**Background**

Chip packaging plants must find bent leads before shipping. An integrator that equips their final inspection floors needs a tray-fed laser lead scanner with a sorter. It measures packages as they lie in their trays, takes out the bad ones and fills the gaps with good ones. Package types, reject limits and operator layout differ from site to site.

**Goals**

- Take JEDEC trays of 322.6 x 135.9 x 7.62 mm and 0.5 kg, in stacks of up to 15 kg, and give them back stacked.
- Measure leads on all four sides of a package, at least every 0.1 mm at a scan speed of 250 mm/s or more.
- Handle packages of up to 35 mm square, 4 mm high and 50 g.
- Drop no package when a stop button is pressed.
- Build cost below 50,000 euros at 60 machines a year.

**Constraints**

- Floor space 3.3 x 1.7 m with the operator's console; mass up to 700 kg.
- For delivery it parts into sections no longer than 2.2 m, console off, and is reconnected without rewiring.
- Trays travel 850 to 1,050 mm above the floor.
- Site supplies: 230 V single phase, up to 2 kW, and air at 6 bar.
- Laser class 1 (IEC 60825-1) with the covers shut. Opening a cover over the laser stops laser and motors. Static charge must drain to earth.
- Trolleys are pushed against the output end with up to 500 N.
- The maker is a machine shop with sheet-metal work. Its longest machining bed takes 1.5 m, it has no grinding machine, and this volume pays for no moulds or press tools.

# The design

**What the trays and packages demand**

Packages lie loose in their pockets, so whatever shakes a tray during a scan spoils the measurement. I allow 3 m/s² for the scan axes: reaching 300 mm/s then takes 0.3² / (2 x 3) = 15 mm. A tray body is 315 x 136 mm; travels of 400 x 250 mm leave 42 and 57 mm beyond each end.

The other load cases are a 150 N stack on a lift, a 0.5 N package on a nozzle, and 500 N from a trolley.

**Five choices that set the layout**

| Question | Chosen | Rejected | Why |
|---|---|---|---|
| What moves in the scan? | The sensor | The tray | At 3 m/s² a package needs a friction coefficient of 0.31 to stay put |
| How is the X beam held? | At both ends | As a cantilever | The head works up to 620 mm from the Y stage, whose shafts are 110 apart; 0.01 mm between them becomes 0.056 at the head |
| How do trays travel? | Three pushers in line | One long transport | It would need 2,340 mm of travel and couldn't scan one tray while another is sorted |
| How does the picker reach every pocket? | One cross axis; trays advance under it | An X-Y gantry | Pushers and shuttles already move the trays lengthwise |
| How many cabinets? | Two, linked | One | The lane is 2,805 mm long; sections may be 2,200 |

The price of one cross axis is that a tray in the lane only goes forward. Each column must be emptied of rejects and refilled before the next arrives.

From left to right there are an infeed with its stack, the scanner under a hood, a short tunnel, and a sorter. The sorter's middle lane ends in the output stack. Two shuttle tables beside it carry trays for spares and rejects.

**Keeping a 2.8 m lane straight**

The 1.5 m bed forces joints. Webs and rails are split into three sections, the longest rail 1,332 mm, and their joints are staggered front to rear. Neighbouring pushers run on opposite sides, so their strokes overlap by 20 and 36 mm.

The rails stand 136.4 mm apart, 0.5 more than a tray. Each sits on two dowels, up to 1,230 mm apart. Two round holes would bind at that distance, so the second dowel has a slot 7 mm long: (7 - 5) / 2 gives ±1.0 mm lengthwise, while the 5.04 width still holds the rail across.

**Settling packages before the scan**

Two solenoids lift the tray by 6.5 mm near its rear edge, about 107 mm from the edge it turns on: 3.5 degrees. That slope of 0.06 won't beat friction, so their current is also chopped at about 30 Hz. A tilted tray's diagonal is √(135.9² + 7.62²) = 136.1 mm, so the rear wall is set back there to 136.7 from the datum pins.

**The scan stages and the head**

Both stages share carriage, end blocks, bearings and motor. Each has two bought 25 mm ground shafts, four ball bushes and a 16 x 10 ball screw, so nothing needs grinding here. The beam's far end runs on a preloaded size 20 profile rail, on a bridge over the lane, 795 mm from the Y stage. I estimate 0.02 mm of sag at the head, still to be tested.

The head turns the sensor by 90 degrees for the other two sides of a package. One pulse fires the laser line and triggers the camera 4,000 times a second: 300 / 4,000 = 0.075 mm.

**What each axis needs and gets**

Moving masses are estimates. The servos' own rotors and screws come on top: about 80 N on each scan axis and 0.7 N m on the sensor's turn.

| Axis | Needs | Gets |
|---|---|---|
| Scan Y | 31 kg x 3 = 93 N | 0.64 N m x 2π / 0.01 m x 0.9 = 360 N |
| Scan X | 6.5 kg x 3 = 20 N | 360 N |
| Sensor turn | 0.0026 kg m² x 63 rad/s² = 0.16 N m | 3.5 N m through a 50 to 1 strain wave set |
| Scanner transport | about 3 N | 0.8 N m x 2 / 0.0159 m x 0.9 = about 90 N |
| Infeed and output pushers | about 3 N | 0.6 N m x 2 / 0.0159 m x 0.9 = 68 N |
| Shuttles | 2.5 kg x 2.5 = 6 N | 68 / 3 = 23 N, at a third of the current |
| Picker traverse | 1 kg x 10 = 10 N | 0.4 N m x 3 / 0.0159 m x 0.9 = 68 N |
| Stack lifts | 150 N + 9 N of table | 200 N |

Servos go only where speed or smoothness counts, on four axes. Seven steppers drive the other motor axes, and pushers and shuttles share one design of belt drive. Both choices follow from the cost aim. The lifts' Tr8 x 2 screws lock themselves, so they need no brakes.

**Picking through a narrow gap**

The raised cup ends at 974 mm and the rails at 969, so a 4 mm package clears by 1 mm. A sprung stem lets the air cylinder always run its full 40 mm: the stem gives 29 mm over the lane and 11 over a shuttle. At 0.6 bar of vacuum, 36 mm² of cup hold 2.2 N against 0.5 N of weight.

**Pieces, materials and processes**

| Pieces | Material | Process and what it asks |
|---|---|---|
| Frames | S235 tube 50 x 50 x 5 | Sawn, welded; the wall takes an M5 thread |
| Panels, hood, covers | DC01 sheet, mostly 1.5 | Laser cut, bent; relieved corners |
| Base plate, beds, webs, bridge | 6061 plate | Routed, reamed; no ground faces |
| Tray rails | 6061 flat bar | Sawn; ledge routed; nickel plated with the dowel holes plugged |
| End blocks, carriages | 6061 bar | Milled; seats bored in one set-up |
| Fingers, rotary shaft | 303 | Milled; turned |
| Stack posts, guard bar | 304 | Sawn |
| Window, picker guard | Acrylic | Laser cut; the guard is bent hot and its end pane glued on; then a dissipative lacquer, water-based because solvents craze cut edges |
| Door guide, tilt pins | Acetal | Sawn or turned |

At 60 a year, laser cutting and drilling jigs replace press tools. Motors, screws, guides, belts, valves and control gear are bought.

**Cables, air and the stop circuit**

Most control gear sits on one panel in the scanner cabinet, with its 230 V units under a screwed cover. Cable chains with a 50 mm bend serve the moving stages. Everything for the sorter passes one plug panel. A stop button, the hood door or the tunnel cover drops motor power and the laser. Valves and vacuum stay on, to let the nozzle keep its package.

**Assembly and service**

1. Weld the frames, link them, fit the control gear.
2. Fit the infeed, then the base plate, which is built on the bench with the scanner's lane.
3. Mount Y stage, X stage, head and sensor.
4. Fit the sorter deck with its lanes, then hood, covers, gantry, panels and console.

Four panels hang on keyholes, held by two screws each, and lift off for service. For delivery the four frame links and the plugs come off, and the sorter rolls away.

**Check against the brief**

| Target | Verdict |
|---|---|
| Tray and 15 kg stack | Met: 159 N on a 200 N lift; that 26% is the smallest reserve of any motor |
| Four sides, every 0.1 mm at 250 mm/s or more | Met: 0.075 mm along X at 300 mm/s, 0.063 mm along Y at 250 |
| Package 35 mm square, 4 mm high, 50 g | Width met: 24.5 mm from nozzle to guard stay against 17.5. Weight to be tested: at a friction of 0.5 the traverse asks 0.05 x (9.8 + 10 / 0.5) = 1.5 N of the 2.2 N of hold; if packages slip, it must accelerate less. Height to be tested: only 1 mm is left under a 4 mm package, if it hangs level; if it touches, the gantry posts must be a little taller |
| No package dropped at a stop | To be tested: without motor power the picker coasts, from up to 0.8 m/s, and may strike its end buffer. If that shakes a package off, the contactor must drop only after the servos have braked |
| 3.3 x 1.7 m | Met: 2.94 x 1.49 m |
| 700 kg | To be weighed; estimated 600 to 650 |
| Sections of 2.2 m, no rewiring | Met: the longer is 1.90 m |
| Tray height | Met: 956 mm in the lane, 938 on the shuttles |
| 230 V, 2 kW | To be measured; the supplies and card cage are rated 1,640 W before losses and console |
| Air at 6 bar | Met: regulated to 5.5 |
| Laser class 1 | To be tested, above all at the tray openings, which reach 24 mm above the tray plane |
| Covers stop laser and motors | Met by the switches on door and tunnel; the lift-off panels below the decks have none. A gap beside the base plate leads up under the hood, and below the decks the sorter is open to the scanner, so two screws hold each of the four panels, which come off only with a tool |
| Static | Earth leads and a wrist strap socket fitted; to be measured. Anodising and plain acrylic would insulate, so the rails are nickel plated, and the window and the picker guard have a dissipative lacquer, which drains through the window's unpainted strips and the screws in the guard's stays |
| 500 N at the output end | Met: the sorter's front corner and end panel are only sheet, so the guard bar covers the whole end, on four arms. The worst push is on its rear end, 152 mm past an arm: 500 x 0.152 = 76 N m, or 66 MPa, where 304 yields at about 205. On the middle two arms alone that end would stand out 662 mm, and 287 MPa would bend it |
| 50,000 euros | Not costed; shared drives, steppers and tool-free processes serve it, but parts and hours must be priced before release |
| Package types, reject limits and layout by site | Not shown: the scan software must take types and limits as settings, and the console has one place, at the left rear, so each site's layout has to be asked for |

Trade-offs I accept, but for the two points marked open:
- The shaking must be set for each kind of tray; too much makes packages hop.
- Nothing refuses a tray that is turned round. Open: a sensor for its bevelled corner has to be added, unless the buyer answers that a loading rule will do.
- The stack fingers have no switches; tray sensors show whether a tray was parted.
- Pleated bellows are the stages' only seal.
- The shuttles stay open for loading. At full current they could push with 102 N at peak, so their drivers are set to a third: 102 / 3 leaves a push of 34 N, and the rated 68 / 3 = 23 N is still ample for 6 N. The push is still to be measured, and each site's risk assessment must cover it. Open: hands reach the infeed and output lanes too, where the pushers run at full current. Their drivers must also be set to a third, which leaves 23 N for the 3 N needed.

The CAD model below shows the machine.

design.py (build123d, millimetres) builds the pieces and their assembly, and ends with product, the parts list, where each made piece names the folder of its shop programs. Its other words: bodies: what moves as one, the first standing still; joins: how the copies of a body hold; joints: a tree, each at 0 in the pose drawn; stops: copies that meet at the end of a range; couples: gears, screws, belts and cables; followers: pushed along until they touch; springs: their two ends; cables: drawn only; order: each copy with the way it comes from, and how far; show: about six seconds of the product at work; slings: cloth or cord fast to two bodies; carries: the load of its use; yearly: how many are made in a year; spec: the ratings, loads, sizes and flows of such a product; drives: what moves each axis; tools: tool points with their payload. Part 1 of 7:

FILE: design.py
"""Tray-fed laser lead scanner with sorter: infeed, scanner, tunnel, three sorter lanes and a picker gantry."""

import math
from collections import defaultdict
from typing import NamedTuple

from build123d import *


# Cabinet pieces are dimensioned from the scanner's front left corner on the floor; those of a lane,
# a transport, a stacker, a stage or the scan head from that unit's own datum.
UP, DOWN, LEFT, RIGHT, FRONT, BACK = (0, 0, 1), (0, 0, -1), (-1, 0, 0), (1, 0, 0), (0, -1, 0), (0, 1, 0)
HOME, CUT = Location(), Mode.SUBTRACT

# Frames
SHEET = 1.5
TUBE, TUBE_WALL, TUBE_RADIUS = 50, 5, 8  # the wall takes an M5 thread
CASTOR_HEIGHT, LEG_FOOT, FRAME_TOP = 88, 100, 800
RAIL_Z, SILL_Z = FRAME_TOP - TUBE / 2, LEG_FOOT + TUBE / 2 + 10
SCANNER_LENGTH, SCANNER_DEPTH = 1250, 690
SCANNER_X, SCANNER_Y = (47, 1203), (25, 665)  # middles of the legs
SORTER_X, SORTER_Y = (1293, 1941), (-131, 1253)
BEARER_X = (225, 1120)
HANGER_Z = (220, 680)
COLUMN_WIDTH, COLUMN_DEPTH, COLUMN_Z = 100, 120, (120, 1420)

# Panels and covers
PANEL_DEPTH, PANEL_FOOT, PANEL_TOP, END_PANEL_TOP, COVER_TOP = 22, 30, 755, 783, 798
SCANNER_PANEL_X, SORTER_PANEL_X, SORTER_PANEL_Y = (23, 1262), (1268, 1988), (-154, 1300)
PULL_WIDTH, PULL_HEIGHT, PULL_Z = 122, 45, 600
PULL_CUT = (110, 35)
SCANNER_PULL_X, SORTER_PULL_X, INFEED_PULL_Y, SORTER_PULL_Y = (270, 1000), (1410, 1850), (165, 525), (195, 950)
DECK, BAND_TOP = 812, 955
INFEED_END, INFEED_Y, INFEED_FOOT = -500, (90, 660), 805
BAND_FRONT, BAND_END, BAND_STRIP, COVER_END = -160, 2190, -72, 1730
DECK_REAR = 1310
HOOD_FOOT, HOOD_TOP, CORNER_TOP, CORNER_FRONT, CORNER_END, HOOD_STEP = 957, 1435, 1412, 22, 248, 190
DOOR_X, DOOR_FOOT, DOOR_TOP, DOOR_TRAVEL = (252, 1210), 961, 1437, 600
WINDOW_X, WINDOW_Z, WINDOW_LAP, WINDOW_THICK = (335, 1122), (1056, 1425), 24, 6
DOOR_RAIL_Y, DOOR_RAIL_X, DOOR_CARRIAGE_X, DOOR_STRIP, DOOR_GUIDE_X, DOOR_MAGNET_X = 163, (262, 1101), (284, 480), 5, 560, (1134, 1160)
TUNNEL_X, TUNNEL_Y, TUNNEL_TOP, TUNNEL_HINGE_X = (1258, 1637), (108, 460), 1098, (1330, 1565)
SLOT_PLATE_Y, SLOT_PLATE_TOP = (72, 480), 1104
GANTRY_X, GANTRY_Y, GANTRY_Z, GUARD_START, GUARD_FOOT, GUARD_THICK = (1640, 1812), (-135, 1225), (962, 1245), 1692, 985, 6
CAP_DEPTH = 38
GUARD_TOP, GUARD_FACE = GANTRY_Z[1] - SHEET, GANTRY_X[1] - SHEET - 0.5
STAY_X, STAY_Y = GUARD_FACE - GUARD_THICK, (-62, 425, 820)
STAY_FOOT, STAY_ARM, STAY_FILLET, THROAT_DEPTH, THROAT_Z = 32, 8, 5.5, 8, (967, 979)  # a package on the nozzle passes through the throat of a stay
BAR_X, BAR_Z, BAR_Y, BAR_D, BAR_ARM_Y, BAR_ARM = 2243, 838, (-178, 1308), 30, (-66, 125, 640, 1150), 6  # the bar covers the sorter's whole end

# Main lane; its datum is on the centre line, in the plane that the trays slide on
TRAY_LENGTH, TRAY_BODY, TRAY_WIDTH, TRAY_THICK = 322.6, 315, 135.9, 7.62  # JEDEC matrix tray, with and without its end tabs
TRAY_NOTCH = (25.4, 3.8, 2.54)  # JEDEC pick-up notches, two under each long side
LANE_Y, LANE_Z = 260, 956
TRAY_GAP, LEDGE, RAIL_WIDTH, RAIL_TOP = 136.4, 3, 25, 13
WEB, WEB_Y, WEB_TOP, WEB_LOW, WEB_NOSE = 10, 70, -5, -106, -88
LANE_DECK = DECK - LANE_Z
LANE_X = (-560, 2245)
INFEED_STACK, OUTPUT_STACK, STATION = -317, 2023, 700
# where webs and rails begin and end: the joints are staggered so that neighbouring pushers overlap
INFEED_FRONT, SCANNER_FRONT, OUTPUT_FRONT = (LANE_X[0], 8), (10, 1340), (1342, LANE_X[1])
INFEED_REAR, SCANNER_REAR, OUTPUT_REAR = (LANE_X[0], 172), (174, 1182), (1184, LANE_X[1])
END_COVER = 45
POST_TOP, POST_LEG, POST_WALL, POST_FOOT, STACK_END = 335, 25, 4, 8, TRAY_BODY / 2 + 0.5
FINGER_X, FINGER_BLOCK, FINGER_STROKE, LIFT_STROKE, LIFT_LEAD = 110.5, 42, 5, 25, 2
FINGER, FINGER_Z, BLADE_Z = 12, 20, (16.3, 17.5)  # the blade enters a tray's notch with 0.6 to spare above and below
PIN_SEAT, PIN_FIT = 4.98, 5.02  # reamed for a 5 m6 dowel: a press fit and a location fit
PIN_SLOT_WIDTH, PIN_SLOT_LENGTH = 5.04, 7  # for the second of two dowels that lie far apart; the width is held within 0.02 and left uncoated
LEAD_IN, TRAY_LEAD_IN = 0.5, 3  # chamfers: at the mouth of a bored seat, and where a tray is laid in
ENTRY, ENTRY_FLARE, ENTRY_DROP = 12, 1.5, 1  # each rail begins with a flared wall and a ramp in its ledge
TIE_TOP, LIFT_FOOT, LIFT_HEAD, LIFT_ROD_X, LIFT_ROD_SEAT, LIFT_BUSH = -92, -84, -10, 34, 6, 45
END_PIN, SOLENOID_STROKE = (STATION + 164.5, 8), 8
TILT_UNITS, TILT_STROKE, TILT_REST = [(STATION - 110, 45), (STATION + 110, 45)], 10, 3.5  # at rest the pins stand this far under the tray
TILT_D, TILT_BODY, TILT_ROD, TILT_EARS = 47, 48, 49.5, 30  # proportional push solenoid
TILT_GAP, TILT_BAY = 136.7, (STATION - 220, STATION + 220)  # from the datum pins to the rear wall, and where the wall stands that far back
DATUM_PINS = [(STATION + x, -TRAY_WIDTH / 2 - 2.5) for x in (-100, 100)]  # they stand 0.25 proud of the rail's wall
RAIL_BACK, SENSOR_NUT = TRAY_GAP / 2 - LEDGE + RAIL_WIDTH, 4
SIDE_CLAMP_Z, TRAY_EYE = 4, (-74, 5)  # a side clamp's height in the rear rail; the face of a tray sensor in the front one

# Belt transport; its datum is on the web's inner face, at the start of the carriage's stroke
SHORT_STROKE, LONG_STROKE, SHUTTLE_STROKE, PICKER_STROKE, NOZZLE_STROKE = 600, 1200, 550, 960, 40
SHUTTLE_RUN = 660  # a shuttle's belt runs on past its rail, so that the pulleys lie under a lid
GUIDE_Z, GUIDE_RUNOUT, GUIDE_PITCH = -24, 28, 120  # a screw in every third hole of the rail
RAIL_BUFFER = 13.8  # the height of a rubber buffer at a rail's end
PULLEY_Z, PULLEY_OUT, PULLEY_SLEEVE, BELT_Y, STAGE_Y = -70, 40, 36, -25, -8
ECCENTRIC = 2  # of each pulley's sleeve: the stage pulley's tensions the short belt, then the idler's the long one
BELT_PITCH, BELT_TEETH, STAGE_TEETH, SERVO_STAGE_TEETH = 5, 20, (16, 32), (12, 36)  # T5 x 10 belts
STAGE_CENTRES, SERVO_STAGE_CENTRES = 66.3, 64.7  # for belts 255 long
NEMA23, NEMA23_PILOT, NEMA17, NEMA17_PILOT = 47.14, 38.1, 31, 22
PAWL_Z, PAWL_NOSE, FOOT_TOP = -20, 18, -46.5
HOME_SENSOR = (8, -46)
INFEED_HOME, SCANNER_HOME, OUTPUT_HOME, SHUTTLE_HOME = -500, 1280, 1244, 1438
SHUTTLE_Y, SHUTTLE_Z, SHUTTLE_AT, SHUTTLE_WEB = (34, 544), 926, 575, (-60, 742)
TABLE_LENGTH, TABLE_WIDTH, TABLE_Y, TABLE_Z = 350, 164, -4, (4, 12)
SIDE_CLAMP, END_CLAMP, CLAMP_WIDTH, CLAMP_HIGH, CLAMP_LEAD_IN = 100, 70, 24, 12, 4
CLAMP_TRAVEL, CLAMP_BITE, CLAMP_SPRING_Y, CLAMP_SPRING = 2.5, 1, 4.2, 11  # a tray pushes a clamp back by the bite
TABLE_EYE = (-70, 35)
PICKER_X, PICKER_HOME, PICKER_Z, POST_Y = 1731.5, -65, 1084, (-105, 1040)
NOZZLE_Y, STEM_END, CUP, STEM_GIVE = -56, -94, 16, 35
PICK_X = PICKER_X - NOZZLE_Y
TRAY_EYES = {"infeed front": [-270], "scanner front": [STATION], "output front": [1750, 2070]}
SIDE_CLAMPS = {"scanner rear": STATION, "output rear": PICK_X}
GANTRY_WEB_X, GANTRY_WEB_LOW, BELT_LID = (-58, LONG_STROKE + 72), -103, PICKER_STROKE + 50

# Scanner; a stage's datum is on its screw, at the inner face of the motor's end block
BASE_X, BASE_Y, BASE_Z = (175, 1200), (60, 630), (820, 850)
Y_TRAVEL, X_TRAVEL, Y_GAP, X_GAP = 250, 400, 30, 45
CARRIAGE, STAGE_WIDTH, CARRIAGE_HALF, END_BLOCK, BLOCK_HALF, BED = 130, 160, 28, 25, 35, 20
SHAFT_D, SHAFT_Y, BUSH_D, BUSH_LENGTH, SCREW_LEAD, SHIM = 25, 55, 40, 58, 10, 0.5
Y_SPAN, X_SPAN = Y_TRAVEL + CARRIAGE + 2 * Y_GAP, X_TRAVEL + CARRIAGE + 2 * X_GAP
MOTOR_MOUNT, SADDLE, RETAINER, COUPLING_X, COUPLING = 55, 12, 2, -42, 28
STAGE_X, Y_AXIS_Z, HEAD_OFFSET = 1120, 1112, 80
X_AXIS_Z = Y_AXIS_Z + CARRIAGE_HALF + SADDLE + STAGE_WIDTH / 2
RISER_Y, RISER_THICK = (135, 520), 60
GUSSET_X = (-68, 68)
# the X beam's free end runs on a profile rail, on a bridge over the lane
OUTRIGGER_X, OUTRIGGER_WIDTH, OUTRIGGER_RAIL, OUTRIGGER_HIGH, BRIDGE_THICK = 325, 70, 360, 30, 25
STAGE_CHAIN_BEND, Y_CHAIN_AT, X_CHAIN_AT = 50, (1011, 410), (750, 425)  # the chains' radius, and their anchors
# scan head; its datum is on the rotary axis, under the bracket's shelf
HEAD_Z, SHELF = 1170, 10
SPLINE_Z, CUP_Z, ROTARY_BEARING_Z, HOUSING_PILOT = (-4, 2), -26, (-50, -42), 54
SENSOR_LENGTH, SENSOR_WIDTH, SENSOR_Z, SENSOR_WALL, CAMERA_ANGLE = 160, 56, (-140, -70), 6, 25
SENSOR_BOARD, OUTPUT_BOARD = (46, 50), (160, 100)
TILT_PLUGS = [(8, 39), (22, 39)]  # on the output board

# Control gear on the drive panel
DRIVE_PANEL_X, DRIVE_PANEL_Z, DRIVE_PANEL_Y, DRIVE_PANEL = (400, 1085), (115, 795), 640, 4
AMPLIFIER_AT = [(450 + 60 * k, 630) for k in range(4)]
DRIVER_AT = [(710 + 50 * k, 640) for k in range(7)]
SUPPLY_48_AT, SUPPLY_24_AT, FILTER_AT, SWITCHGEAR_AT = (450, 300), (540, 300), (630, 250), (760, 250)
MANIFOLD_AT, REGULATOR_AT, BOARD_AT, FUSES_AT, VALVES = (978, 440), (1020, 260), (760, 512), (540, 495), 7
MAINS_BOX_X, MAINS_BOX_Z, MAINS_BOX_FACE, MAINS_PORT_Y, MAINS_PORT = (402, 868), (170, 432), 450, 488, 40
PLUG_X, PLUG_Y, PLUG_Z = 1222, 395, (690, 635)  # the panel at which the sorter is plugged in: its leads, and its air lines
FAN_AT = [(270, 560), (270, 400)]
# earth studs: where each begins, and the way it points; those of the lift-off panels stand in the bottom flange
EARTH_STUDS = {"scanner frame": ((1120, SCANNER_Y[1] - TUBE / 2, SILL_Z), FRONT), "sorter frame": ((SORTER_X[0], 345, SILL_Z + TUBE / 2), UP),
               "rear cover": ((260, SCANNER_DEPTH + SHEET, 260), FRONT), "hood": ((1060, SCANNER_DEPTH, 1000), FRONT),
               "scanner front panel": ((700, -9, PANEL_FOOT), UP), "scanner end panel": ((PANEL_DEPTH - 9, 560, PANEL_FOOT), UP),
               "sorter front panel": ((1630, SORTER_Y[0] - TUBE / 2 - 9, PANEL_FOOT), UP), "sorter end panel": ((SORTER_X[1] + TUBE / 2 + 9, 345, PANEL_FOOT), UP)}

LANE = Pos(0, LANE_Y, LANE_Z)
INFEED_DRIVE, OUTPUT_DRIVE = Pos(INFEED_HOME, WEB_Y, 0), Pos(OUTPUT_HOME, WEB_Y, 0)
SCANNER_DRIVE = Pos(SCANNER_HOME, -WEB_Y, 0) * Rot(0, 0, 180)
INFEED_STACKER, OUTPUT_STACKER = Pos(INFEED_STACK, 0, 0) * Rot(0, 0, 180), Pos(OUTPUT_STACK, 0, 0)
SHUTTLES = [Pos(SHUTTLE_HOME, y, SHUTTLE_Z) for y in SHUTTLE_Y]
PICKER = Pos(PICKER_X, PICKER_HOME, PICKER_Z) * Rot(0, 0, 90)
HEAD = Pos(STATION, LANE_Y, HEAD_Z)
Y_STAGE = Pos(STAGE_X, LANE_Y + 2 * HEAD_OFFSET - Y_SPAN / 2, Y_AXIS_Z) * Rot(0, 0, 90)
X_STAGE = Location(Plane((STATION + X_SPAN / 2, LANE_Y + HEAD_OFFSET, X_AXIS_Z), x_dir=LEFT, z_dir=FRONT))
SADDLE_AT = Pos(STAGE_X, LANE_Y + 2 * HEAD_OFFSET, Y_AXIS_Z + CARRIAGE_HALF)
OUTRIGGER = Pos(OUTRIGGER_X - STAGE_X, 0, 0) * SADDLE_AT
TURN = Rot(0, 0, 180)


# ---------------------------------------------------------------- features

WAYS = {"x": RIGHT, "y": BACK, "z": UP}
PITCH = {3: 0.5, 4: 0.7, 5: 0.8, 6: 1, 8: 1.25, 12: 1.75}
CLEARANCE = {3: 3.4, 4: 4.5, 5: 5.5, 6: 6.6, 8: 9}
COUNTERBORE = {3: 6, 4: 8, 5: 10, 6: 11, 8: 15}
CLINCH_HOLE = {4: 5.4, 5: 6.4}


def along(at, way):
    """A place at a point, with its z axis along way."""
    return Location(Plane(at, z_dir=way))


def sketch(axis, at, corners):
    """An outline across an axis: corners (y, z), (x, z) or (x, y), each with its radius if it is rounded."""
    with BuildSketch() as shape:
        Polygon(*[c[:2] for c in corners], align=None)
        for u, v, radius in (c for c in corners if len(c) > 2 and c[2]):
            fillet(shape.vertices().sort_by_distance((u, v, 0))[0], radius)
    return {"x": Plane.YZ.offset(at), "y": Plane.XZ.offset(-at), "z": Plane.XY.offset(at)}[axis] * shape.sketch


def prism(axis, start, end, corners, mode=Mode.ADD):
    extrude(sketch(axis, start, corners), amount=end - start, dir=WAYS[axis], mode=mode)


def rectangle(u0, u1, v0, v1, radius=0):
    return [(u0, v0, radius), (u1, v0, radius), (u1, v1, radius), (u0, v1, radius)]


def block(x0, x1, y0, y1, z0, z1, mode=Mode.ADD):
    with Locations(((x0 + x1) / 2, (y0 + y1) / 2, (z0 + z1) / 2)):
        Box(abs(x1 - x0), abs(y1 - y0), abs(z1 - z0), mode=mode)


def rods(points, way, d, length, mode=Mode.ADD):
    with Locations(*[along(p, way) for p in points]):
        Cylinder(d / 2, length, align=(Align.CENTER, Align.CENTER, Align.MIN), mode=mode)


def holes(points, way, d, depth):
    rods(points, way, d, depth, CUT)


def turned(profile, at=HOME, mode=Mode.ADD):
    """A body of revolution about the z axis of a place, from (radius, z) corners."""
    revolve(at * sketch("y", 0, profile), Axis(at.position, Plane(at).z_dir), mode=mode)


def fold(axis, start, end, line, thick=SHEET, radius=None):
    """Sheet that is bent along an axis. The line is the face that lies outside at its first corner."""
    points, radius = [Vector(*p) for p in line], radius or thick
    ways = [(b - a).normalized() for a, b in zip(points, points[1:])]
    turns = [math.copysign(1, a.cross(b).Z) for a, b in zip(ways, ways[1:])]
    inward = [Vector(-w.Y, w.X) * turns[0] * thick for w in ways]
    shifts = [inward[0], *(a + b for a, b in zip(inward, inward[1:])), inward[-1]]
    outer = [0, *(radius + thick if t == turns[0] else radius for t in turns), 0]
    inner = [0, *(radius if t == turns[0] else radius + thick for t in turns), 0]
    near = [(p.X, p.Y, r) for p, r in zip(points, outer)]
    far = [((p + s).X, (p + s).Y, r) for p, s, r in zip(points, shifts, inner)]
    prism(axis, start, end, near + far[::-1])


def pan(axis, face, rim, u0, u1, v0, v1, thick=SHEET):
    """A face across x or y with four flanges that reach to rim; v is z. The corners are relieved."""
    inset = 2 * thick + 2
    sides = [(rim, u0), (face, u0), (face, u1), (rim, u1)]
    fold("z", v0 + inset, v1 - inset, sides if axis == "x" else [p[::-1] for p in sides], thick)
    fold("y" if axis == "x" else "x", u0 + inset, u1 - inset, [(rim, v0), (face, v0), (face, v1), (rim, v1)], thick)


def tube(axis, start, end, u, v, wide=TUBE, high=TUBE):
    for inset, mode in ((0, Mode.ADD), (TUBE_WALL, CUT)):
        prism(axis, start, end, rectangle(u - wide / 2 + inset, u + wide / 2 - inset, v - high / 2 + inset, v + high / 2 - inset, TUBE_RADIUS - inset), mode)


class Bolts(NamedTuple):
    """A set of like screws. Their heads bear at seats, sunk by sink; they point along way, and their thread begins grip further on."""
    kind: str
    d: int
    length: float
    grip: float
    way: tuple
    seats: list
    sink: float = 0

    def points(self, depth):
        return [Vector(seat) + Vector(self.way) * depth for seat in self.seats]

    def at(self, place):
        """The same screws, seen from the frame in which place is given."""
        start = place.position
        return self._replace(way=tuple((place * Pos(self.way)).position - start), seats=[tuple((place * Pos(s)).position) for s in self.seats])


def clear(*sets):
    """Clearance holes, counterbored where the heads are sunk."""
    for bolts in sets:
        holes(bolts.points(0), bolts.way, CLEARANCE[bolts.d], bolts.grip)
        if bolts.sink:
            holes(bolts.points(-bolts.sink), bolts.way, COUNTERBORE[bolts.d], bolts.sink)


def thread_depth(bolts):
    return math.ceil(bolts.length - bolts.grip + 1.6 * PITCH[bolts.d])


def tap(*sets, through=0):
    """Tapped holes: through a wall of that thickness, or blind, with the core drilled on."""
    for bolts in sets:
        depth, pitch = through or thread_depth(bolts), PITCH[bolts.d]
        holes(bolts.points(bolts.grip), bolts.way, bolts.d, depth)
        if not through:
            holes(bolts.points(bolts.grip), bolts.way, round(bolts.d - pitch + 0.01, 1), depth + math.ceil(2 * pitch + 0.5))


def clinch(bolts, thick):
    """Holes for self-clinching nuts on the far side of the sheet."""
    holes(bolts.points(bolts.grip), bolts.way, CLINCH_HOLE[bolts.d], thick)


def dowels(way, points):
    """Dowels across a joint. Half their length is pressed into one piece; they point along way into the other."""
    return Bolts("Dowel pin", 5, 16, 0, way, points)


def pressed(*sets, depth=9):
    for pins in sets:
        holes(pins.seats, -Vector(pins.way), PIN_SEAT, depth)


def located(*sets, depth=9):
    for pins in sets:
        holes(pins.seats, pins.way, PIN_FIT, depth)


def hole_and_slot(*pairs, depth=9):
    """A pair's first dowel sits in a reamed hole. The second sits in a slot that points at the first, and takes up the error in their distance."""
    with BuildSketch() as shape:
        SlotOverall(PIN_SLOT_LENGTH, PIN_SLOT_WIDTH)
    for pins in pairs:
        first, second = pins.points(0)
        holes([first], pins.way, PIN_FIT, depth)
        extrude(Plane(second, x_dir=second - first, z_dir=pins.way) * shape.sketch, amount=depth, dir=pins.way, mode=CUT)


def lead_in(points, way, d):
    """The chamfer at the mouth of a bored seat."""
    for point in points:
        turned([(0, 0), (d / 2 + LEAD_IN, 0), (d / 2, LEAD_IN), (0, LEAD_IN)], along(point, way), CUT)


def slot(x, y0, y1, z0, z1, wide):
    """A round-ended slot along y, between two centres."""
    holes(grid([x], (y0, y1), [z0]), UP, wide, z1 - z0)
    block(x - wide / 2, x + wide / 2, y0, y1, z0, z1, CUT)


def ring(radius, angles, z):
    return [(radius * math.cos(math.radians(a)), radius * math.sin(math.radians(a)), z) for a in angles]


def grid(xs, ys, zs):
    return [(x, y, z) for x in xs for y in ys for z in zs]


def both(size):
    return (-size, size)


def leg_face(way, x, y):
    """The face of a leg that looks way; a panel's hanger lies on it."""
    return Pos(x, y, 0) * Rot(0, 0, {FRONT: 0, RIGHT: 90, LEFT: -90}[way]) * Pos(0, -TUBE / 2, 0)


# ---------------------------------------------------------------- screws and dowels
# The screws of the stages, transports, tilt units and picker go in with medium threadlocker.

CAP, BUTTON = "Cap screw", "Button screw"
LEG_PINS = [Bolts(CAP, 5, 8, 0, BACK, grid([0], [-TUBE / 2], HANGER_Z)), Bolts(CAP, 5, 8, 0, RIGHT, grid([-TUBE / 2], [0], HANGER_Z))]
PANEL_SCREW = Bolts(CAP, 5, 8, SHEET, BACK, [(0, -SHEET, 450)], PANEL_DEPTH - SHEET)  # holds a hanger to its leg; a key reaches it through the panel's face
LINK_X = (SCANNER_X[1] - 20, SORTER_X[0] + 20)
LOWER_LINKS = [Pos(0, y, 0) for y in (150, 540)]
UPPER_LINKS = [Pos(0, y, SILL_Z + RAIL_Z) * Rot(180, 0, 0) for y in (250, 540)]
LINK_BOLTS = Bolts(CAP, 5, 12, 6, DOWN, grid((SCANNER_X[1], SORTER_X[0]), both(25), [SILL_Z + TUBE / 2 + 6]))
BAND_BOLTS = Bolts(CAP, 5, 8, SHEET, DOWN, grid((150, 470, 780, 1100), [31], [FRAME_TOP + SHEET]))
REAR_BAND = Pos(SCANNER_LENGTH, SCANNER_DEPTH, 0) * TURN
HOOD_SKIRT_Y = ((72, 110), (450, 618))
HOOD_FOOT_BOLTS = [Bolts(BUTTON, 5, 8, HOOD_FOOT - BAND_TOP, DOWN, [(x, 13, HOOD_FOOT)]) for x in (266, 1188)]  # in the door's opening
HOOD_STRAP_BOLTS = Bolts(BUTTON, 5, 8, 2, FRONT, grid((180, 510, 850, 1180), [SCANNER_DEPTH + 2], [BAND_TOP - 17]))
REAR_COVER_BOLTS = Bolts(BUTTON, 5, 8, SHEET, FRONT, grid((150, 660, 1160), [SCANNER_DEPTH + SHEET], (SILL_Z, RAIL_Z)))
SORTER_REAR_BOLTS = Bolts(BUTTON, 5, 8, SHEET, FRONT, grid(SORTER_X, [SORTER_Y[1] + TUBE / 2 + SHEET], HANGER_Z))
SORTER_SIDE = SORTER_X[0] - TUBE / 2 - SHEET
FILLER_BOLTS = Bolts(BUTTON, 5, 8, SHEET, RIGHT, grid([SORTER_SIDE], [SORTER_Y[0]], HANGER_Z))
SIDE_COVER_BOLTS = Bolts(BUTTON, 5, 8, SHEET, RIGHT, grid([SORTER_SIDE], [SORTER_Y[1]], HANGER_Z) + grid([SORTER_SIDE], [730], (SILL_Z, RAIL_Z)))
SHELF_TOP = SILL_Z + TUBE / 2 + DRIVE_PANEL
SHELF_BOLTS = Bolts(CAP, 5, 10, DRIVE_PANEL, DOWN, grid((110, 360), SCANNER_Y, [SHELF_TOP]))
CAGE_BOLTS = Bolts(CAP, 4, 6, 2, DOWN, grid((130, 340), (95, 555), [SHELF_TOP + 2]))
DRIVE_PANEL_FACE = DRIVE_PANEL_Y - DRIVE_PANEL
DRIVE_PANEL_BOLTS = Bolts(CAP, 5, 10, DRIVE_PANEL, BACK, grid((425, 740, 1060), [DRIVE_PANEL_FACE], (SILL_Z, RAIL_Z)))
MAINS_BOX_MIDDLE = (sum(MAINS_BOX_X) / 2, 0, sum(MAINS_BOX_Z) / 2)
MAINS_WALLS = [HOME, Pos(MAINS_BOX_MIDDLE) * Rot(0, 180, 0) * Pos(MAINS_BOX_MIDDLE).inverse()]
MAINS_WALL_BOLTS = Bolts(BUTTON, 4, 6, SHEET, BACK, grid([MAINS_BOX_X[0] + 11], [DRIVE_PANEL_FACE - SHEET], (MAINS_BOX_Z[0] + 30, MAINS_BOX_Z[1] - 30)))
MAINS_COVER_BOLTS = Bolts(BUTTON, 4, 6, SHEET, BACK, grid((MAINS_BOX_X[0] + 70, MAINS_BOX_X[1] - 70), [DRIVE_PANEL_FACE - SHEET], (MAINS_BOX_Z[0] - 11, MAINS_BOX_Z[1] + 11)))
PLUG_PANEL_BOLTS = Bolts(CAP, 5, 8, 3, UP, grid([SCANNER_X[1]], (PLUG_Y - 75, PLUG_Y + 75), [FRAME_TOP - TUBE - 3]))
BULKHEAD_BOLTS = Bolts(CAP, 4, 8, 4, RIGHT, grid([-7], both(62), [0]))
BULKHEADS = [Pos(PLUG_X, PLUG_Y, z) for z in PLUG_Z]
PAD_AT = grid(BEARER_X, (95, 595), [FRAME_TOP])
BASE_BOLTS = Bolts(CAP, 8, 35, 21, DOWN, [(x, y, BASE_Z[1] - 9) for x, y, _ in PAD_AT], 9)
BASE_EARTH_BOLT = Bolts(CAP, 5, 8, 0, DOWN, [(940, 600, BASE_Z[1])])
INFEED_PLATE_BOLTS = Bolts(CAP, 5, 20, 12, DOWN, [(x, LANE_Y + y, DECK) for x, reach in ((SCANNER_X[0], 45), (BEARER_X[0], 25)) for y in both(reach)])
DECK_BOLTS = Bolts(CAP, 5, 20, 12, DOWN, grid(SORTER_X, (-85, 425, 740, 1120), [DECK]))
COLUMN_AT = (COLUMN_WIDTH / 2, SCANNER_DEPTH + COLUMN_DEPTH / 2)
ARM_BOLTS = Bolts(CAP, 5, 16, 10, RIGHT, grid([-10], (COLUMN_AT[1] - 40, COLUMN_AT[1] + 40), (880, 1025)))
CONSOLE_CONTROLS = [(piece, (-SHEET, COLUMN_AT[1] + y, z)) for piece, y, z in
                    (("Key switch", 0, 1265), ("Green lamp", 0, 1230), ("Console button", -15, 1198), ("Console button", 15, 1198), ("Reset button", 0, 1160))]
CONSOLE_PLATE_BOLTS = Bolts(BUTTON, 4, 6, SHEET, RIGHT, grid([-SHEET], (COLUMN_AT[1] - 32, COLUMN_AT[1] + 32), (1054, 1312)))
COLUMN_BACK = SCANNER_DEPTH + COLUMN_DEPTH
SOCKETS, OUTLETS = grid((30, 70), [COLUMN_BACK], (1390, 1355)), Pos(COLUMN_AT[0], COLUMN_BACK, 1240)  # for signals, and for mains
OUTLET_BOLTS = Bolts(CAP, 4, 6, 2, FRONT, grid([0], [2], both(66)))
SWIVEL_BOLTS = Bolts(CAP, 5, 8, 3, DOWN, grid([COLUMN_AT[0]], (COLUMN_AT[1] - 40, COLUMN_AT[1] + 40), [COLUMN_Z[1] + 9]))

# cover brackets stand on a deck and are screwed from below
BRACKET, BRACKET_BOLT = 3, Bolts(CAP, 5, 20, 12, UP, [(0, 0, FRAME_TOP)])
INFEED_BRACKETS = grid((-440, -60), (110, 440, 620), [0])
FRONT_BRACKETS = grid((1380, 1580), [-88], [0]) + [(1880, -93, 0)]
# two stay on the deck when the sorter's band is drawn off to the front; it is screwed to them under the tunnel cover
DECK_BRACKETS, BRACKET_TOP_BOLT = grid((1380, 1580), [138], [0]), Bolts(BUTTON, 5, 8, SHEET, DOWN, [(0, 0, BAND_TOP)])
REAR_BRACKETS = grid((1400, 1660), (400, 660), [0])

# hood, door and tunnel
LEFT_STOP, RIGHT_STOP = (0, 70, 1368), (SCANNER_LENGTH, 72, 1358)
LEFT_CONTROLS, RIGHT_LAMP = [(0, 105, 1390), (0, 105, 1328), (0, 75, 1328), (0, 45, 1328)], (SCANNER_LENGTH, 110, 1392)
STOP_HOLE, CONTROL_HOLE = 22.3, 16.2  # IEC 60947-5-1 panel holes
SLOT_STUDS = [(95, 1080), (457, 1080), (95, 985), (457, 985)]
WINDOW_STUDS = grid((WINDOW_X[0] - 12, WINDOW_X[1] + 12), [0], (1070, 1235, 1400))
DOOR_STRIP_Z = DOOR_TOP - SHEET - DOOR_STRIP
LINTEL_TOP = DOOR_STRIP_Z - 16
DOOR_RAIL_BOLTS = Bolts(CAP, 3, 10, 5.5, UP, grid([DOOR_RAIL_X[0] + 59.5 + GUIDE_PITCH * k for k in range(7)], [DOOR_RAIL_Y], [DOOR_STRIP_Z - 5.5]), 4.5)
DOOR_CARRIAGE_BOLTS = Bolts(CAP, 3, 6, 3, UP, grid(both(10), both(12.5), [-3]))
DOOR_STOP_X, DOOR_STOP_WIDE, DOOR_STOP_HIGH = (DOOR_RAIL_X[1] + RAIL_BUFFER, DOOR_MAGNET_X[0] - 1), 36, 14
DOOR_STOP_BOLTS = Bolts(CAP, 3, 10, 5.5, UP, grid([sum(DOOR_STOP_X) / 2], [DOOR_RAIL_Y + y for y in both(4.5)], [DOOR_STRIP_Z - 5.5]), DOOR_STOP_HIGH - 5.5)
DOOR_BUFFER_STUDS = Bolts(CAP, 4, 8, 0, RIGHT, grid([DOOR_STOP_X[0]], [DOOR_RAIL_Y + y for y in both(12)], [DOOR_STRIP_Z - 7.5]))  # the buffers meet a carriage on both sides of the rail
DOOR_SWITCH_BOLTS = Bolts(CAP, 3, 16, 12, DOWN, grid((DOOR_MAGNET_X[1] + 8, DOOR_MAGNET_X[1] + 38), [DOOR_RAIL_Y - 6], [LINTEL_TOP + 12]))
DOOR_MAGNET_BOLTS = Bolts(CAP, 3, 10, 6, UP, grid((DOOR_MAGNET_X[0] + 6, DOOR_MAGNET_X[1] - 6), [DOOR_RAIL_Y - 6], [DOOR_STRIP_Z - 6]), 4)
DOOR_GUIDE_BOLTS = Bolts(BUTTON, 4, 12, SHEET, UP, grid((DOOR_GUIDE_X - 18, DOOR_GUIDE_X + 18), [9], [BAND_TOP - SHEET]))
TUNNEL_AXIS = (TUNNEL_Y[1] + 4, BAND_TOP + 4)
HINGE_BOLTS = Bolts(BUTTON, 3, 5, SHEET, UP, grid(both(12), [20], [-4 - SHEET]))
LEAF_BOLTS = Bolts(BUTTON, 3, 5, SHEET, BACK, grid(both(12), [-4 - SHEET], [20]))
TUNNEL_HINGES = [Pos(x, *TUNNEL_AXIS) for x in TUNNEL_HINGE_X]
TUNNEL_LAMP = (1317, TUNNEL_Y[0], 1066)
TUNNEL_SWITCH, TUNNEL_MAGNET_Z = Pos(1490, TUNNEL_Y[0] + 20, BAND_TOP), (14, 24)
TUNNEL_SWITCH_BOLTS = Bolts(BUTTON, 3, 5, SHEET, UP, grid(both(15), [0], [-SHEET]))
TUNNEL_MAGNET_BOLTS = Bolts(CAP, 3, 10, 6, UP, grid(both(7), [0], [TUNNEL_MAGNET_Z[1] - 6]), 4)
LIGHT_AT = (935, SCANNER_DEPTH, 1370)
LIGHT_BOLTS = Bolts(BUTTON, 4, 8, SHEET, BACK, grid([LIGHT_AT[0]], [SCANNER_DEPTH - SHEET], (LIGHT_AT[2] - 20, LIGHT_AT[2] + 20)))
FAN_BOLTS = Bolts(BUTTON, 4, 10, SHEET, FRONT, grid(both(52.5), [SHEET], both(52.5)))
MAINS_GLAND, MAINS_SWITCH, AIR_INLET = (200, SCANNER_DEPTH + SHEET, 230), (330, SCANNER_DEPTH + SHEET, 690), (1130, SCANNER_DEPTH + SHEET, 230)
STRAP_JACK, MAT_JACK = (INFEED_END, 540, 835), (INFEED_END, 630, 835)

# lanes
def rail_bolts(xs, side):
    return Bolts(CAP, 4, 20, 12, DOWN, grid(xs, [side * (WEB_Y + WEB / 2)], [WEB_TOP + 12]), RAIL_TOP - WEB_TOP - 12)


def foot_bolts(xs, y, z, grip=12):
    return Bolts(CAP, 5, grip + 8, grip, UP, grid(xs, [y], [z - grip]))


RAIL_BOLTS = {"infeed front": rail_bolts((-503, -320, -159, -115, -15), -1), "infeed rear": rail_bolts((-503, -320, -159, -115, 130), 1),
              "scanner front": rail_bolts((30, 290, 520, 880, 1100, 1320), -1), "scanner rear": rail_bolts((200, 520, 880, 1155), 1),
              "output front": rail_bolts((1365, 1590, 1820, 1865, 2023, 2170), -1), "output rear": rail_bolts((1205, 1500, 1820, 1865, 2023, 2170), 1)}
FOOT_BOLTS = {"infeed front": foot_bolts((-470, -240, -20), -75, LANE_DECK), "infeed rear": foot_bolts((-470, -240, -20, 110), 75, LANE_DECK),
              "scanner front": foot_bolts((280, 560, 840, 1020), -75, WEB_LOW, 22)._replace(sink=8), "scanner rear": foot_bolts((280, 560, 840, 1020), 75, WEB_LOW, 22)._replace(sink=8),
              "output front": foot_bolts((1370, 1630, 1890), -75, LANE_DECK), "output rear": foot_bolts((1370, 1630, 1890), 75, LANE_DECK)}
RAIL_PINS = {name: dowels(UP, grid(xs, [RAIL_BOLTS[name].seats[0][1]], [WEB_TOP])) for name, xs in
             {"infeed front": (-370, -55), "infeed rear": (-370, 100), "scanner front": (60, 1290), "scanner rear": (230, 1125), "output front": (1405, 1975), "output rear": (1235, 1975)}.items()}


def foot_pins(bolts):
    """A dowel inside the first and the last screw of a web."""
    first, *_, final = bolts.points(bolts.grip)
    return dowels(UP, [tuple(first + (25, 0, 0)), tuple(final - (25, 0, 0))])


END_COVER_BOLTS = Bolts(BUTTON, 4, 10, 2, LEFT, grid([2], both(WEB_Y + WEB / 2), (-20, -45)))
END_COVERS = [Pos(LANE_X[0], 0, 0) * TURN, Pos(LANE_X[1], 0, 0)]
LANE_BUTTON, LANE_SWITCH = (-22, 0, RAIL_TOP), (2, 10, -62)
TIE_BOLTS = Bolts(CAP, 4, 20, WEB, FRONT, grid(both(30), [WEB_Y + WEB], [TIE_TOP - 5]))
LIFT_MOTOR_BOLTS = Bolts(CAP, 3, 10, 6, DOWN, grid(both(NEMA17 / 2), both(NEMA17 / 2), [TIE_TOP - 4]), 4)
LIFT_NUT_BOLTS = Bolts(CAP, 3, 10, 3.5, UP, grid(both(8), [0], [LIFT_FOOT - 3.5]))
LIFT_ROD = LIFT_FOOT + LIFT_BUSH + LIFT_STROKE - TIE_TOP + LIFT_ROD_SEAT
LIFT_ROD_BOLT = Bolts(BUTTON, 5, 12, 10 - LIFT_ROD_SEAT, UP, [(0, 0, LIFT_ROD_SEAT - 10)])
LIFT_RODS = [Pos(x, 0, TIE_TOP - LIFT_ROD_SEAT) for x in both(LIFT_ROD_X)]
LIFT_STOP_BOLTS = Bolts(BUTTON, 5, 8, 0, DOWN, [(0, 0, LIFT_ROD)])
LIFT_PLATE_BOLTS = Bolts(CAP, 4, 10, 3.5, DOWN, grid(both(18), [0], [LIFT_HEAD + 3.5]), 4.5)
BUSH_KEEPER_BOLTS = Bolts(BUTTON, 4, 8, 1, UP, grid(both(LIFT_ROD_X - 11.5), [0], [LIFT_FOOT - 1]))  # their heads are the lift's lower stop, on which it homes
FINGER_BLOCK_BOLTS = Bolts(CAP, 4, 50, FINGER_BLOCK, DOWN, grid(both(12), [82], [RAIL_TOP + FINGER_BLOCK]))
POST_BOLTS = Bolts(CAP, 5, 16, POST_FOOT, DOWN, grid((-STACK_END - 18, -STACK_END + 18), [83], [RAIL_TOP + POST_FOOT]))
STOP_BOLTS = Bolts(CAP, 4, 40, 32, DOWN, grid([0], (74, 84), [RAIL_TOP + 32]), 6)
FINGERS = [side * Pos(x, 0, 0) for side in (HOME, TURN) for x in both(FINGER_X)]
STOP_THICK = 16
STACK_STOPS = [Pos(STACK_END + STOP_THICK / 2, 0, 0) * side for side in (HOME, TURN)]
SOLENOID_BOLTS = Bolts(CAP, 4, 10, 3, DOWN, grid(both(19), [0], [3]))
TILT_BOLTS = Bolts(CAP, 4, 10, 3, DOWN, grid(both(TILT_EARS), [0], [3]))
TILT_TOP = -WEB_LOW - TILT_REST
TILT_PIN_BOLT = Bolts(CAP, 3, 30, 24, DOWN, [(0, 0, TILT_ROD + 24)], TILT_TOP - TILT_ROD - 24)
END_PIN_AT, TILTS = LANE * Pos(*END_PIN, WEB_LOW), [LANE * Pos(x, y, WEB_LOW) for x, y in TILT_UNITS]

# transport
def guide_bolts(stroke):
    return Bolts(CAP, 3, 12, 5.5, BACK, grid(range(0, stroke + 1, GUIDE_PITCH), [-5.5], [GUIDE_Z]), 4.5)


def buffer_seats(stroke):
    """The end stops: the carriage meets them 7 past its stroke, before it leaves the rail."""
    return grid((-GUIDE_RUNOUT - 6.5, stroke + GUIDE_RUNOUT + 6.5), [0], [GUIDE_Z])


def pulley_bolts(stroke):
    return Bolts(CAP, 6, 45, PULLEY_SLEEVE, BACK, grid((-PULLEY_OUT, stroke + PULLEY_OUT), [-PULLEY_SLEEVE], [PULLEY_Z + ECCENTRIC]))


def motor_bolts(x):
    return Bolts(CAP, 4, 12, 5, FRONT, grid((x - NEMA23 / 2, x + NEMA23 / 2), [WEB + 5], (PULLEY_Z - NEMA23 / 2, PULLEY_Z + NEMA23 / 2)))


CARRIAGE_BOLTS = Bolts(CAP, 3, 8, 4.5, BACK, grid(both(10), [-20.5], (GUIDE_Z - 12.5, GUIDE_Z + 12.5)), 3.5)
ANGLE_BOLTS = Bolts(CAP, 3, 16, 13, BACK, grid(both(10), [-29], (GUIDE_Z - 12.5, GUIDE_Z + 12.5)))
HEAD_PLATE_BOLTS = Bolts(CAP, 3, 16, 12.5, BACK, grid(both(10), [-28.5], (GUIDE_Z - 12.5, GUIDE_Z + 12.5)), 3.5)
BELT_CLAMP_BOLTS = Bolts(CAP, 3, 12, 8, DOWN, grid(both(9), [-36], [FOOT_TOP]))
SHUTTLE_FOOT_BOLTS = foot_bolts((-40, 200, 450), WEB / 2, DECK - SHUTTLE_Z)
END_PLATE_BOLTS = Bolts(BUTTON, 4, 12, 6, LEFT, grid([SHUTTLE_WEB[1] + 6], [WEB / 2], (-22, -66)))
TABLE_BOLTS = Bolts(CAP, 4, 8, 3.5, DOWN, grid(both(45), (-14, 11), [TABLE_Z[0] + 3.5]), 4.5)
TABLE_CLAMPS = {"Side clamp": Pos(0, TABLE_Y + TRAY_WIDTH / 2 - CLAMP_BITE, TABLE_Z[1]), "End clamp": Pos(TRAY_LENGTH / 2 - CLAMP_BITE, TABLE_Y, TABLE_Z[1]) * Rot(0, 0, -90)}
CLAMP_SCREWS = Bolts(CAP, 4, 7, 0, DOWN, grid(both(22), [14], [0]))  # shoulder screws
CLAMP_PIN = (0, CLAMP_SPRING_Y + CLAMP_SPRING + 2.5, -7)
TABLE_STOP = Pos(-TRAY_LENGTH / 2 - 7, TABLE_Y, 0)
TABLE_STOP_BOLTS = Bolts(CAP, 4, 12, 5, DOWN, grid([-1], both(20), [TABLE_Z[1] + 5]), 5)
TABLE_PINS = grid(both(110), [TABLE_Y - TRAY_WIDTH / 2 - 4], [TABLE_Z[1]])
SHUTTLE_GUARD_BOLTS = Bolts(BUTTON, 4, 8, SHEET, UP, grid((575, 710), [WEB / 2], [WEB_LOW - SHEET]))
EYE_AT, EYE_SHELF = Pos(SHUTTLE_AT + TABLE_EYE[0], 0, 0), -22
EYE_BOLTS = Bolts(BUTTON, 4, 8, 2, FRONT, grid(both(9), [WEB + 2], [EYE_SHELF - 20]))
BAR_ARM_BOLTS = Bolts(CAP, 6, 16, BAR_ARM, DOWN, grid((1900, 1970), [28], [DECK + BAR_ARM]))

# gantry
POST_WIDTH, POST_THICK, POST_HEAD = 80, 25, 1070
POST_X = PICKER_X - WEB - POST_WIDTH
POST_FOOT_BOLTS = Bolts(CAP, 6, 25, 12, UP, grid((POST_X + 15, POST_X + 65), [POST_THICK / 2], [FRAME_TOP]))
POST_PIN = dowels(UP, [(POST_X + POST_WIDTH / 2, POST_THICK / 2, DECK)])
POST_HEAD_BOLTS = Bolts(CAP, 6, 20, WEB, LEFT, grid([PICKER_X], [POST_THICK / 2], (PICKER_Z - 46, PICKER_Z - 94)))
POST_COVER_BOLTS = Bolts(BUTTON, 4, 10, SHEET, RIGHT, grid([GANTRY_X[0]], [POST_THICK / 2], (995, 1055)))
POSTS = [Pos(0, y, 0) for y in POST_Y]
CHAIN_SHELF_X, CHAIN_SHELF_Z = (40, 1095), (-52, -40)
CHAIN_SHELF_BOLTS = Bolts(CAP, 4, 20, WEB, BACK, grid((70, 300, 560, 820, 1065), [0], [-46]))
BELT_GUARD_BOLTS = Bolts(BUTTON, 4, 8, SHEET, UP, grid((20, 325, 800, 1130), [WEB / 2], [GANTRY_WEB_LOW - SHEET]))
GUARD_BOLTS = Bolts(BUTTON, 4, 12, SHEET, DOWN, grid([GUARD_START - 8], (-40, 265, 570, 875, 1180), [GANTRY_Z[1]]))
STAYS = [Pos(STAY_X, y, 0) for y in STAY_Y]
STAY_FOOT_BOLTS = Bolts(CAP, 5, 20, 12, UP, grid((-24, -8), [0], [FRAME_TOP]))
STAY_BOLT = Bolts(BUTTON, 4, 12, GUARD_THICK, LEFT, [(GUARD_THICK, 0, GUARD_FOOT + 12)])
LIFT_PORT = (0, -40, 98)
LIFT_CYLINDER_BOLTS = Bolts(CAP, 4, 16, 8, FRONT, grid(both(5), [-24], (30, 66)))
EJECTOR_BOLTS = Bolts(CAP, 3, 20, 14, FRONT, grid([19], [-10], (30, 66)))
HOLDER_BOLTS = Bolts(CAP, 3, 16, 10, UP, grid(both(5), [-40], [0]))
CHAIN_ARM_BOLTS = Bolts(CAP, 4, 10, 2, FRONT, grid(both(12), [-22], [86]))
PICKER_AT = LANE_Y - PICKER_HOME
CHAIN_Y, CHAIN_TOP, CHAIN_THICK, CHAIN_BEND, CHAIN_ANCHOR = (20, 60), 102, 20, 266, 620
CHAIN_TRAIL = 140  # the chain ends this far behind the head, so that its bend stays between its ends over the whole stroke
CHAIN_END_BOLTS = Bolts(BUTTON, 4, 6, 2, UP, grid([0], (CHAIN_Y[0] + 8, CHAIN_Y[1] - 8), [-2]))
CHAIN_FOOT, CHAIN_HEAD = Pos(CHAIN_ANCHOR, 0, CHAIN_SHELF_Z[1]), Pos(CHAIN_TRAIL, sum(CHAIN_Y), CHAIN_TOP) * Rot(180, 0, 0)
CHAIN_FOOT_BOLTS = CHAIN_END_BOLTS._replace(kind=CAP, length=16, grip=12).at(CHAIN_FOOT * Pos(0, 0, -10))
TROUGH_X, TROUGH_Y, TROUGH_TOP = 1738, (690, 1305), 915
TROUGH_BOLTS = Bolts(BUTTON, 4, 10, SHEET, DOWN, grid([TROUGH_X + 18], (760, 1000, 1200), [DECK + SHEET]))
VACUUM_BOX = (1835, 1235, DECK)
VACUUM_BOX_BOLTS = Bolts(BUTTON, 4, 10, 2, DOWN, grid(both(54), [0], [2]))

# stages
END_BLOCK_BOLTS = Bolts(CAP, 8, 25, 11, UP, grid([-END_BLOCK / 2], both(SHAFT_Y), [-BLOCK_HALF - 11]), 9)
END_BLOCK_PINS = dowels(DOWN, grid([-END_BLOCK / 2], both(70), [-BLOCK_HALF]))
SERVO_BOLTS = Bolts(CAP, 5, 70, MOTOR_MOUNT + 7, RIGHT, grid([-END_BLOCK - MOTOR_MOUNT - 7], both(24.75), both(24.75)))  # 60 mm servo flange, circle 70
NUT_BOLTS = Bolts(CAP, 5, 20, 10, RIGHT, grid([-CARRIAGE / 2 - 10], both(13.4), both(13.4)))
RETAINER_BOLTS = Bolts(BUTTON, 4, 10, RETAINER, RIGHT, grid([-CARRIAGE / 2 - RETAINER], both(32), [19]))
READ_HEAD_BOLTS = Bolts(CAP, 4, 20, 12, BACK, grid(both(14), [-STAGE_WIDTH / 2 - 12], [-22]))
LOAD_BOLTS = grid((-40, 0, 40), both(25), [CARRIAGE_HALF])
LOAD_PINS = dowels(UP, grid(both(48), [0], [CARRIAGE_HALF]))
CHAIN_YOKE_BOLTS = Bolts(CAP, 4, 8, 2, BACK, [(STATION - X_CHAIN_AT[0] + x, -STAGE_WIDTH / 2 - 2, 20) for x in (-6, 10)])
BUMPER_AT = (32, -18)
SADDLE_BOLTS = Bolts(CAP, 6, 16, 5, DOWN, grid(both(25), (0, 40), [5]), 7)
RISER_BOLTS = [Bolts(CAP, 8, 25, 11, DOWN, grid((STAGE_X - x, STAGE_X + x), [0], [Y_AXIS_Z - BLOCK_HALF - 9]), 9) for x in (55, 26)]
RISER_FOOT_BOLTS = Bolts(CAP, 8, 35, 21, UP, grid((STAGE_X - 60, STAGE_X + 60), [0], [BASE_Z[0] + 9]), 9)
RISER_FOOT_PINS = dowels(UP, grid((STAGE_X - 35, STAGE_X + 35), [0], [BASE_Z[1]]))
RISER_PIN = dowels(UP, [(STAGE_X, 0, Y_AXIS_Z - BLOCK_HALF - BED)])
RISERS = [Pos(0, y, 0) for y in RISER_Y]
BRIDGE_BOLTS = Bolts(CAP, 8, 35, 21, UP, grid([OUTRIGGER_X], (122, 395, 588), [BASE_Z[0] + 9]), 9)
BRIDGE_PINS = dowels(UP, grid([OUTRIGGER_X], (143, 565), [BASE_Z[1]]))
# profile rail 20: holes at 60, carriage holes 32 x 36; the inner two screws go in with the carriage aside
OUTRIGGER_RAIL_BOLTS = [Bolts(CAP, 5, 20, 9, DOWN, grid([0], ys, [9 - OUTRIGGER_HIGH]), 8.5) for ys in ((-150, -90, 90, 150), (-30, 30))]
OUTRIGGER_BOLTS = Bolts(CAP, 5, 12, 6.5, DOWN, grid(both(16), both(18), [6.5]), SADDLE - 6.5)
BEAM_Y = BLOCK_HALF - HEAD_OFFSET  # the X bed's front face, from the middle of the Y carriage

BEAM_BOLTS = Bolts(CAP, 6, 16, 5, UP, grid((-55, 0, 55), [BEAM_Y + BED / 2], [7]), 7)
BEAM_PINS = dowels(UP, grid(both(28), [BEAM_Y + BED / 2], [SADDLE]))
BEAM_END_BOLTS = BEAM_BOLTS._replace(seats=grid(both(22), [BEAM_Y + BED / 2], [7]))
GUSSETS = [SADDLE_AT * Pos(x, 0, 0) for x in GUSSET_X] + [OUTRIGGER]
GUSSET_FOOT_BOLTS = Bolts(CAP, 6, 16, 5, UP, grid([0], (0, 45), [7]), 7)
GUSSET_BOLTS = Bolts(CAP, 6, 25, 13, BACK, grid([0], [BEAM_Y + 7], (SADDLE + 45, SADDLE + 135)), 7)
CABLE_SHELF_X, CABLE_SHELF_TOP = (-700, -180), 140
CABLE_SHELF_BOLTS = Bolts(BUTTON, 4, 8, SHEET, FRONT, grid((-660, -440, -220), [BEAM_Y + BED + SHEET], [CABLE_SHELF_TOP - 14]))
# the stages' cable chains: each end's place, with the chain going off along its -x
STAGE_CHAIN_HIGH, OVER = 2 * STAGE_CHAIN_BEND + CHAIN_THICK, Pos(0, sum(CHAIN_Y), 0) * Rot(180, 0, 0)
Y_CHAIN_Z, X_CHAIN_Z = SADDLE_AT.position.Z - STAGE_CHAIN_HIGH, SADDLE_AT.position.Z + CABLE_SHELF_TOP
Y_CHAIN_FOOT = Pos(Y_CHAIN_AT[0] - sum(CHAIN_Y) / 2, Y_CHAIN_AT[1], Y_CHAIN_Z) * Rot(0, 0, -90)
X_CHAIN_FOOT = Pos(X_CHAIN_AT[0], X_CHAIN_AT[1] - sum(CHAIN_Y) / 2, X_CHAIN_Z)
Y_CHAIN_HEAD, X_CHAIN_HEAD = (foot * Pos(0, 0, STAGE_CHAIN_HIGH) * OVER for foot in (Y_CHAIN_FOOT, X_CHAIN_FOOT))
Y_CHAIN_HEAD_BOLTS = CHAIN_END_BOLTS._replace(kind=CAP, length=16, grip=SADDLE).at(Pos(0, 0, 2 - SADDLE))
X_CHAIN_FOOT_BOLTS = CHAIN_END_BOLTS._replace(grip=SHEET).at(Pos(0, 0, 2 - SHEET))
CHAIN_TRAY_BOLTS = Bolts(CAP, 5, 10, 2, RIGHT, grid([STAGE_X - STAGE_WIDTH / 2 - 2], both(15), [Y_CHAIN_Z - 22]))
HEAD_BACK = HEAD_OFFSET - CARRIAGE_HALF
HEAD_BOLTS = Bolts(CAP, 6, 20, SHELF, BACK, grid(both(40), [HEAD_BACK - SHELF], (X_AXIS_Z - HEAD_Z - 25, X_AXIS_Z - HEAD_Z + 25)))
SPLINE_BOLTS = Bolts(CAP, 3, 20, SHELF - 3.5 - SPLINE_Z[0], DOWN, ring(22, (0, 90, 180, 270), SHELF - 3.5), 3.5)
TURN_SERVO_BOLTS = Bolts(CAP, 4, 12, 5, DOWN, ring(23, (45, 225), SHELF + 5))  # 40 mm servo flange, circle 46
FLEXSPLINE_BOLTS = Bolts(CAP, 3, 10, 3, DOWN, ring(6.5, (0, 120, 240), CUP_Z + 3))
BEARING_CAP_BOLTS = Bolts(CAP, 3, 10, 3, UP, ring(24, range(0, 360, 45), -53) + ring(32, (-13, 103), -53))
TURN_STOP = ring(32, [0], SENSOR_Z[1])  # this pin meets the heads of the cap's two outer screws 4 degrees past each end of the turn; the servo homes on it
FLANGE_BOLTS = Bolts(CAP, 4, 10, 3.5, UP, ring(15, (45, 135, 225, 315), -65.5), 4.5)
SENSOR_BOLTS = Bolts(CAP, 4, 12, 8, DOWN, grid(both(52), both(14), [-62]))
SENSOR_PINS = dowels(DOWN, grid(both(36), [-14], [SENSOR_Z[1]]))
SENSOR_BACK = SENSOR_WIDTH / 2 - 8
SENSOR_COVER_BOLTS = Bolts(BUTTON, 3, 8, 2, BACK, grid(both(70), [-SENSOR_WIDTH / 2 - 2], (SENSOR_Z[0] + 3, SENSOR_Z[1] - 3)))
OPTICS_Z = -104
CAMERA = Pos((OPTICS_Z + HEAD_Z - LANE_Z - 8) * math.tan(math.radians(CAMERA_ANGLE)), 0, OPTICS_Z) * Rot(0, CAMERA_ANGLE, 0)
PROJECTOR = Pos(0, 0, OPTICS_Z)
OPTICS_BOLTS = Bolts(CAP, 3, 12, 8, FRONT, grid([0], [SENSOR_WIDTH / 2], (-6, 14)))
SENSOR_BOARD_AT = Location(Plane((-42, SENSOR_BACK - 8, OPTICS_Z - 1), x_dir=RIGHT, z_dir=FRONT))
SENSOR_BOARD_HOLES = [(-19, -21, 0), (19, 21, 0)]
OUTPUT_BOARD_AT = Location(Plane((BOARD_AT[0], DRIVE_PANEL_FACE - 8, BOARD_AT[1]), x_dir=RIGHT, z_dir=FRONT))
OUTPUT_BOARD_HOLES = grid(both(75), both(45), [0])
HEAD_COVER_BOLTS = Bolts(BUTTON, 3, 8, SHEET, LEFT, grid([55 + SHEET], [HEAD_BACK - SHELF / 2], (25, 75)))


def board_bolts(points):
    return Bolts(CAP, 3, 6, 1.6, DOWN, [(x, y, 1.6) for x, y, _ in points])


def ear_bolts(reach, upright=True):
    """Two screws in the ears of a unit on the drive panel."""
    return Bolts(CAP, 4, 6, 2, BACK, [(0, -2, s) if upright else (s, -2, 0) for s in both(reach)])


# name, places on the drive panel, screws
CONTROL_GEAR = [("Servo amplifier", AMPLIFIER_AT, ear_bolts(82)), ("Stepper driver", DRIVER_AT, ear_bolts(62)), ("Motor supply", [SUPPLY_48_AT], ear_bolts(117)),
                ("Control supply", [SUPPLY_24_AT], ear_bolts(117)), ("Mains filter", [FILTER_AT], ear_bolts(52)), ("Switchgear rail", [SWITCHGEAR_AT], ear_bolts(80, False)),
                ("Fuse rail", [FUSES_AT], ear_bolts(90, False)), ("Valve manifold", [MANIFOLD_AT], ear_bolts(98, False)), ("Air regulator", [REGULATOR_AT], ear_bolts(30, False))]


# ---------------------------------------------------------------- frames, arc welded but for the column and the top rails

def make_frame_leg():
    with BuildPart() as leg:
        tube("z", LEG_FOOT, FRAME_TOP, 0, 0)
        tap(*LEG_PINS, *[PANEL_SCREW.at(leg_face(way, 0, 0)) for way in (FRONT, LEFT)], through=TUBE_WALL)
    return leg.part


def make_foot_plate():
    with BuildPart() as plate:
        prism("z", CASTOR_HEIGHT, LEG_FOOT, rectangle(*both(TUBE / 2), *both(TUBE / 2), TUBE_RADIUS))
        holes([(0, 0, LEG_FOOT)], DOWN, 12, LEG_FOOT - CASTOR_HEIGHT)
    return plate.part


def scanner_member(y, z):
    tube("x", SCANNER_X[0] + TUBE / 2, SCANNER_X[1] - TUBE / 2, y, z)


def scanner_cross_member(x, z):
    tube("y", SCANNER_Y[0] + TUBE / 2, SCANNER_Y[1] - TUBE / 2, x, z)


def make_scanner_front_rail():
    with BuildPart() as rail:
        scanner_member(SCANNER_Y[0], RAIL_Z)
        tap(BAND_BOLTS, through=TUBE_WALL)
    return rail.part


def make_scanner_rear_rail():
    with BuildPart() as rail:
        scanner_member(SCANNER_Y[1], RAIL_Z)
        tap(BAND_BOLTS.at(REAR_BAND), REAR_COVER_BOLTS, DRIVE_PANEL_BOLTS, through=TUBE_WALL)
    return rail.part


def make_scanner_front_sill():
    with BuildPart() as sill:
        scanner_member(SCANNER_Y[0], SILL_Z)
        tap(SHELF_BOLTS, through=TUBE_WALL)
    return sill.part


def make_scanner_rear_sill():
    with BuildPart() as sill:
        scanner_member(SCANNER_Y[1], SILL_Z)
        tap(SHELF_BOLTS, REAR_COVER_BOLTS, DRIVE_PANEL_BOLTS, through=TUBE_WALL)
    return sill.part


def make_scanner_left_rail():
    with BuildPart() as rail:
        scanner_cross_member(SCANNER_X[0], RAIL_Z)
        tap(INFEED_PLATE_BOLTS, through=TUBE_WALL)
    return rail.part


def make_scanner_right_rail():
    with BuildPart() as rail:
        scanner_cross_member(SCANNER_X[1], RAIL_Z)
        tap(PLUG_PANEL_BOLTS, *[LINK_BOLTS.at(place) for place in UPPER_LINKS], through=TUBE_WALL)
    return rail.part


def make_scanner_bearer():
    with BuildPart() as bearer:
        scanner_cross_member(BEARER_X[0], RAIL_Z)
        tap(INFEED_PLATE_BOLTS, through=TUBE_WALL)
    return bearer.part


def make_bearer_pad():  # the base plate is bolted down hard, so that the three lengths of the lane stay in line
    with BuildPart() as pad:
        block(*both(15), *both(30), 0, BASE_Z[0] - FRAME_TOP)
        holes([(0, 0, 0)], UP, BASE_BOLTS.d, BASE_Z[0] - FRAME_TOP)
    return pad.part


def make_scanner_end_sill():
    with BuildPart() as sill:
        scanner_cross_member(SCANNER_X[1], SILL_Z)
        tap(*[LINK_BOLTS.at(place) for place in LOWER_LINKS], through=TUBE_WALL)
    return sill.part
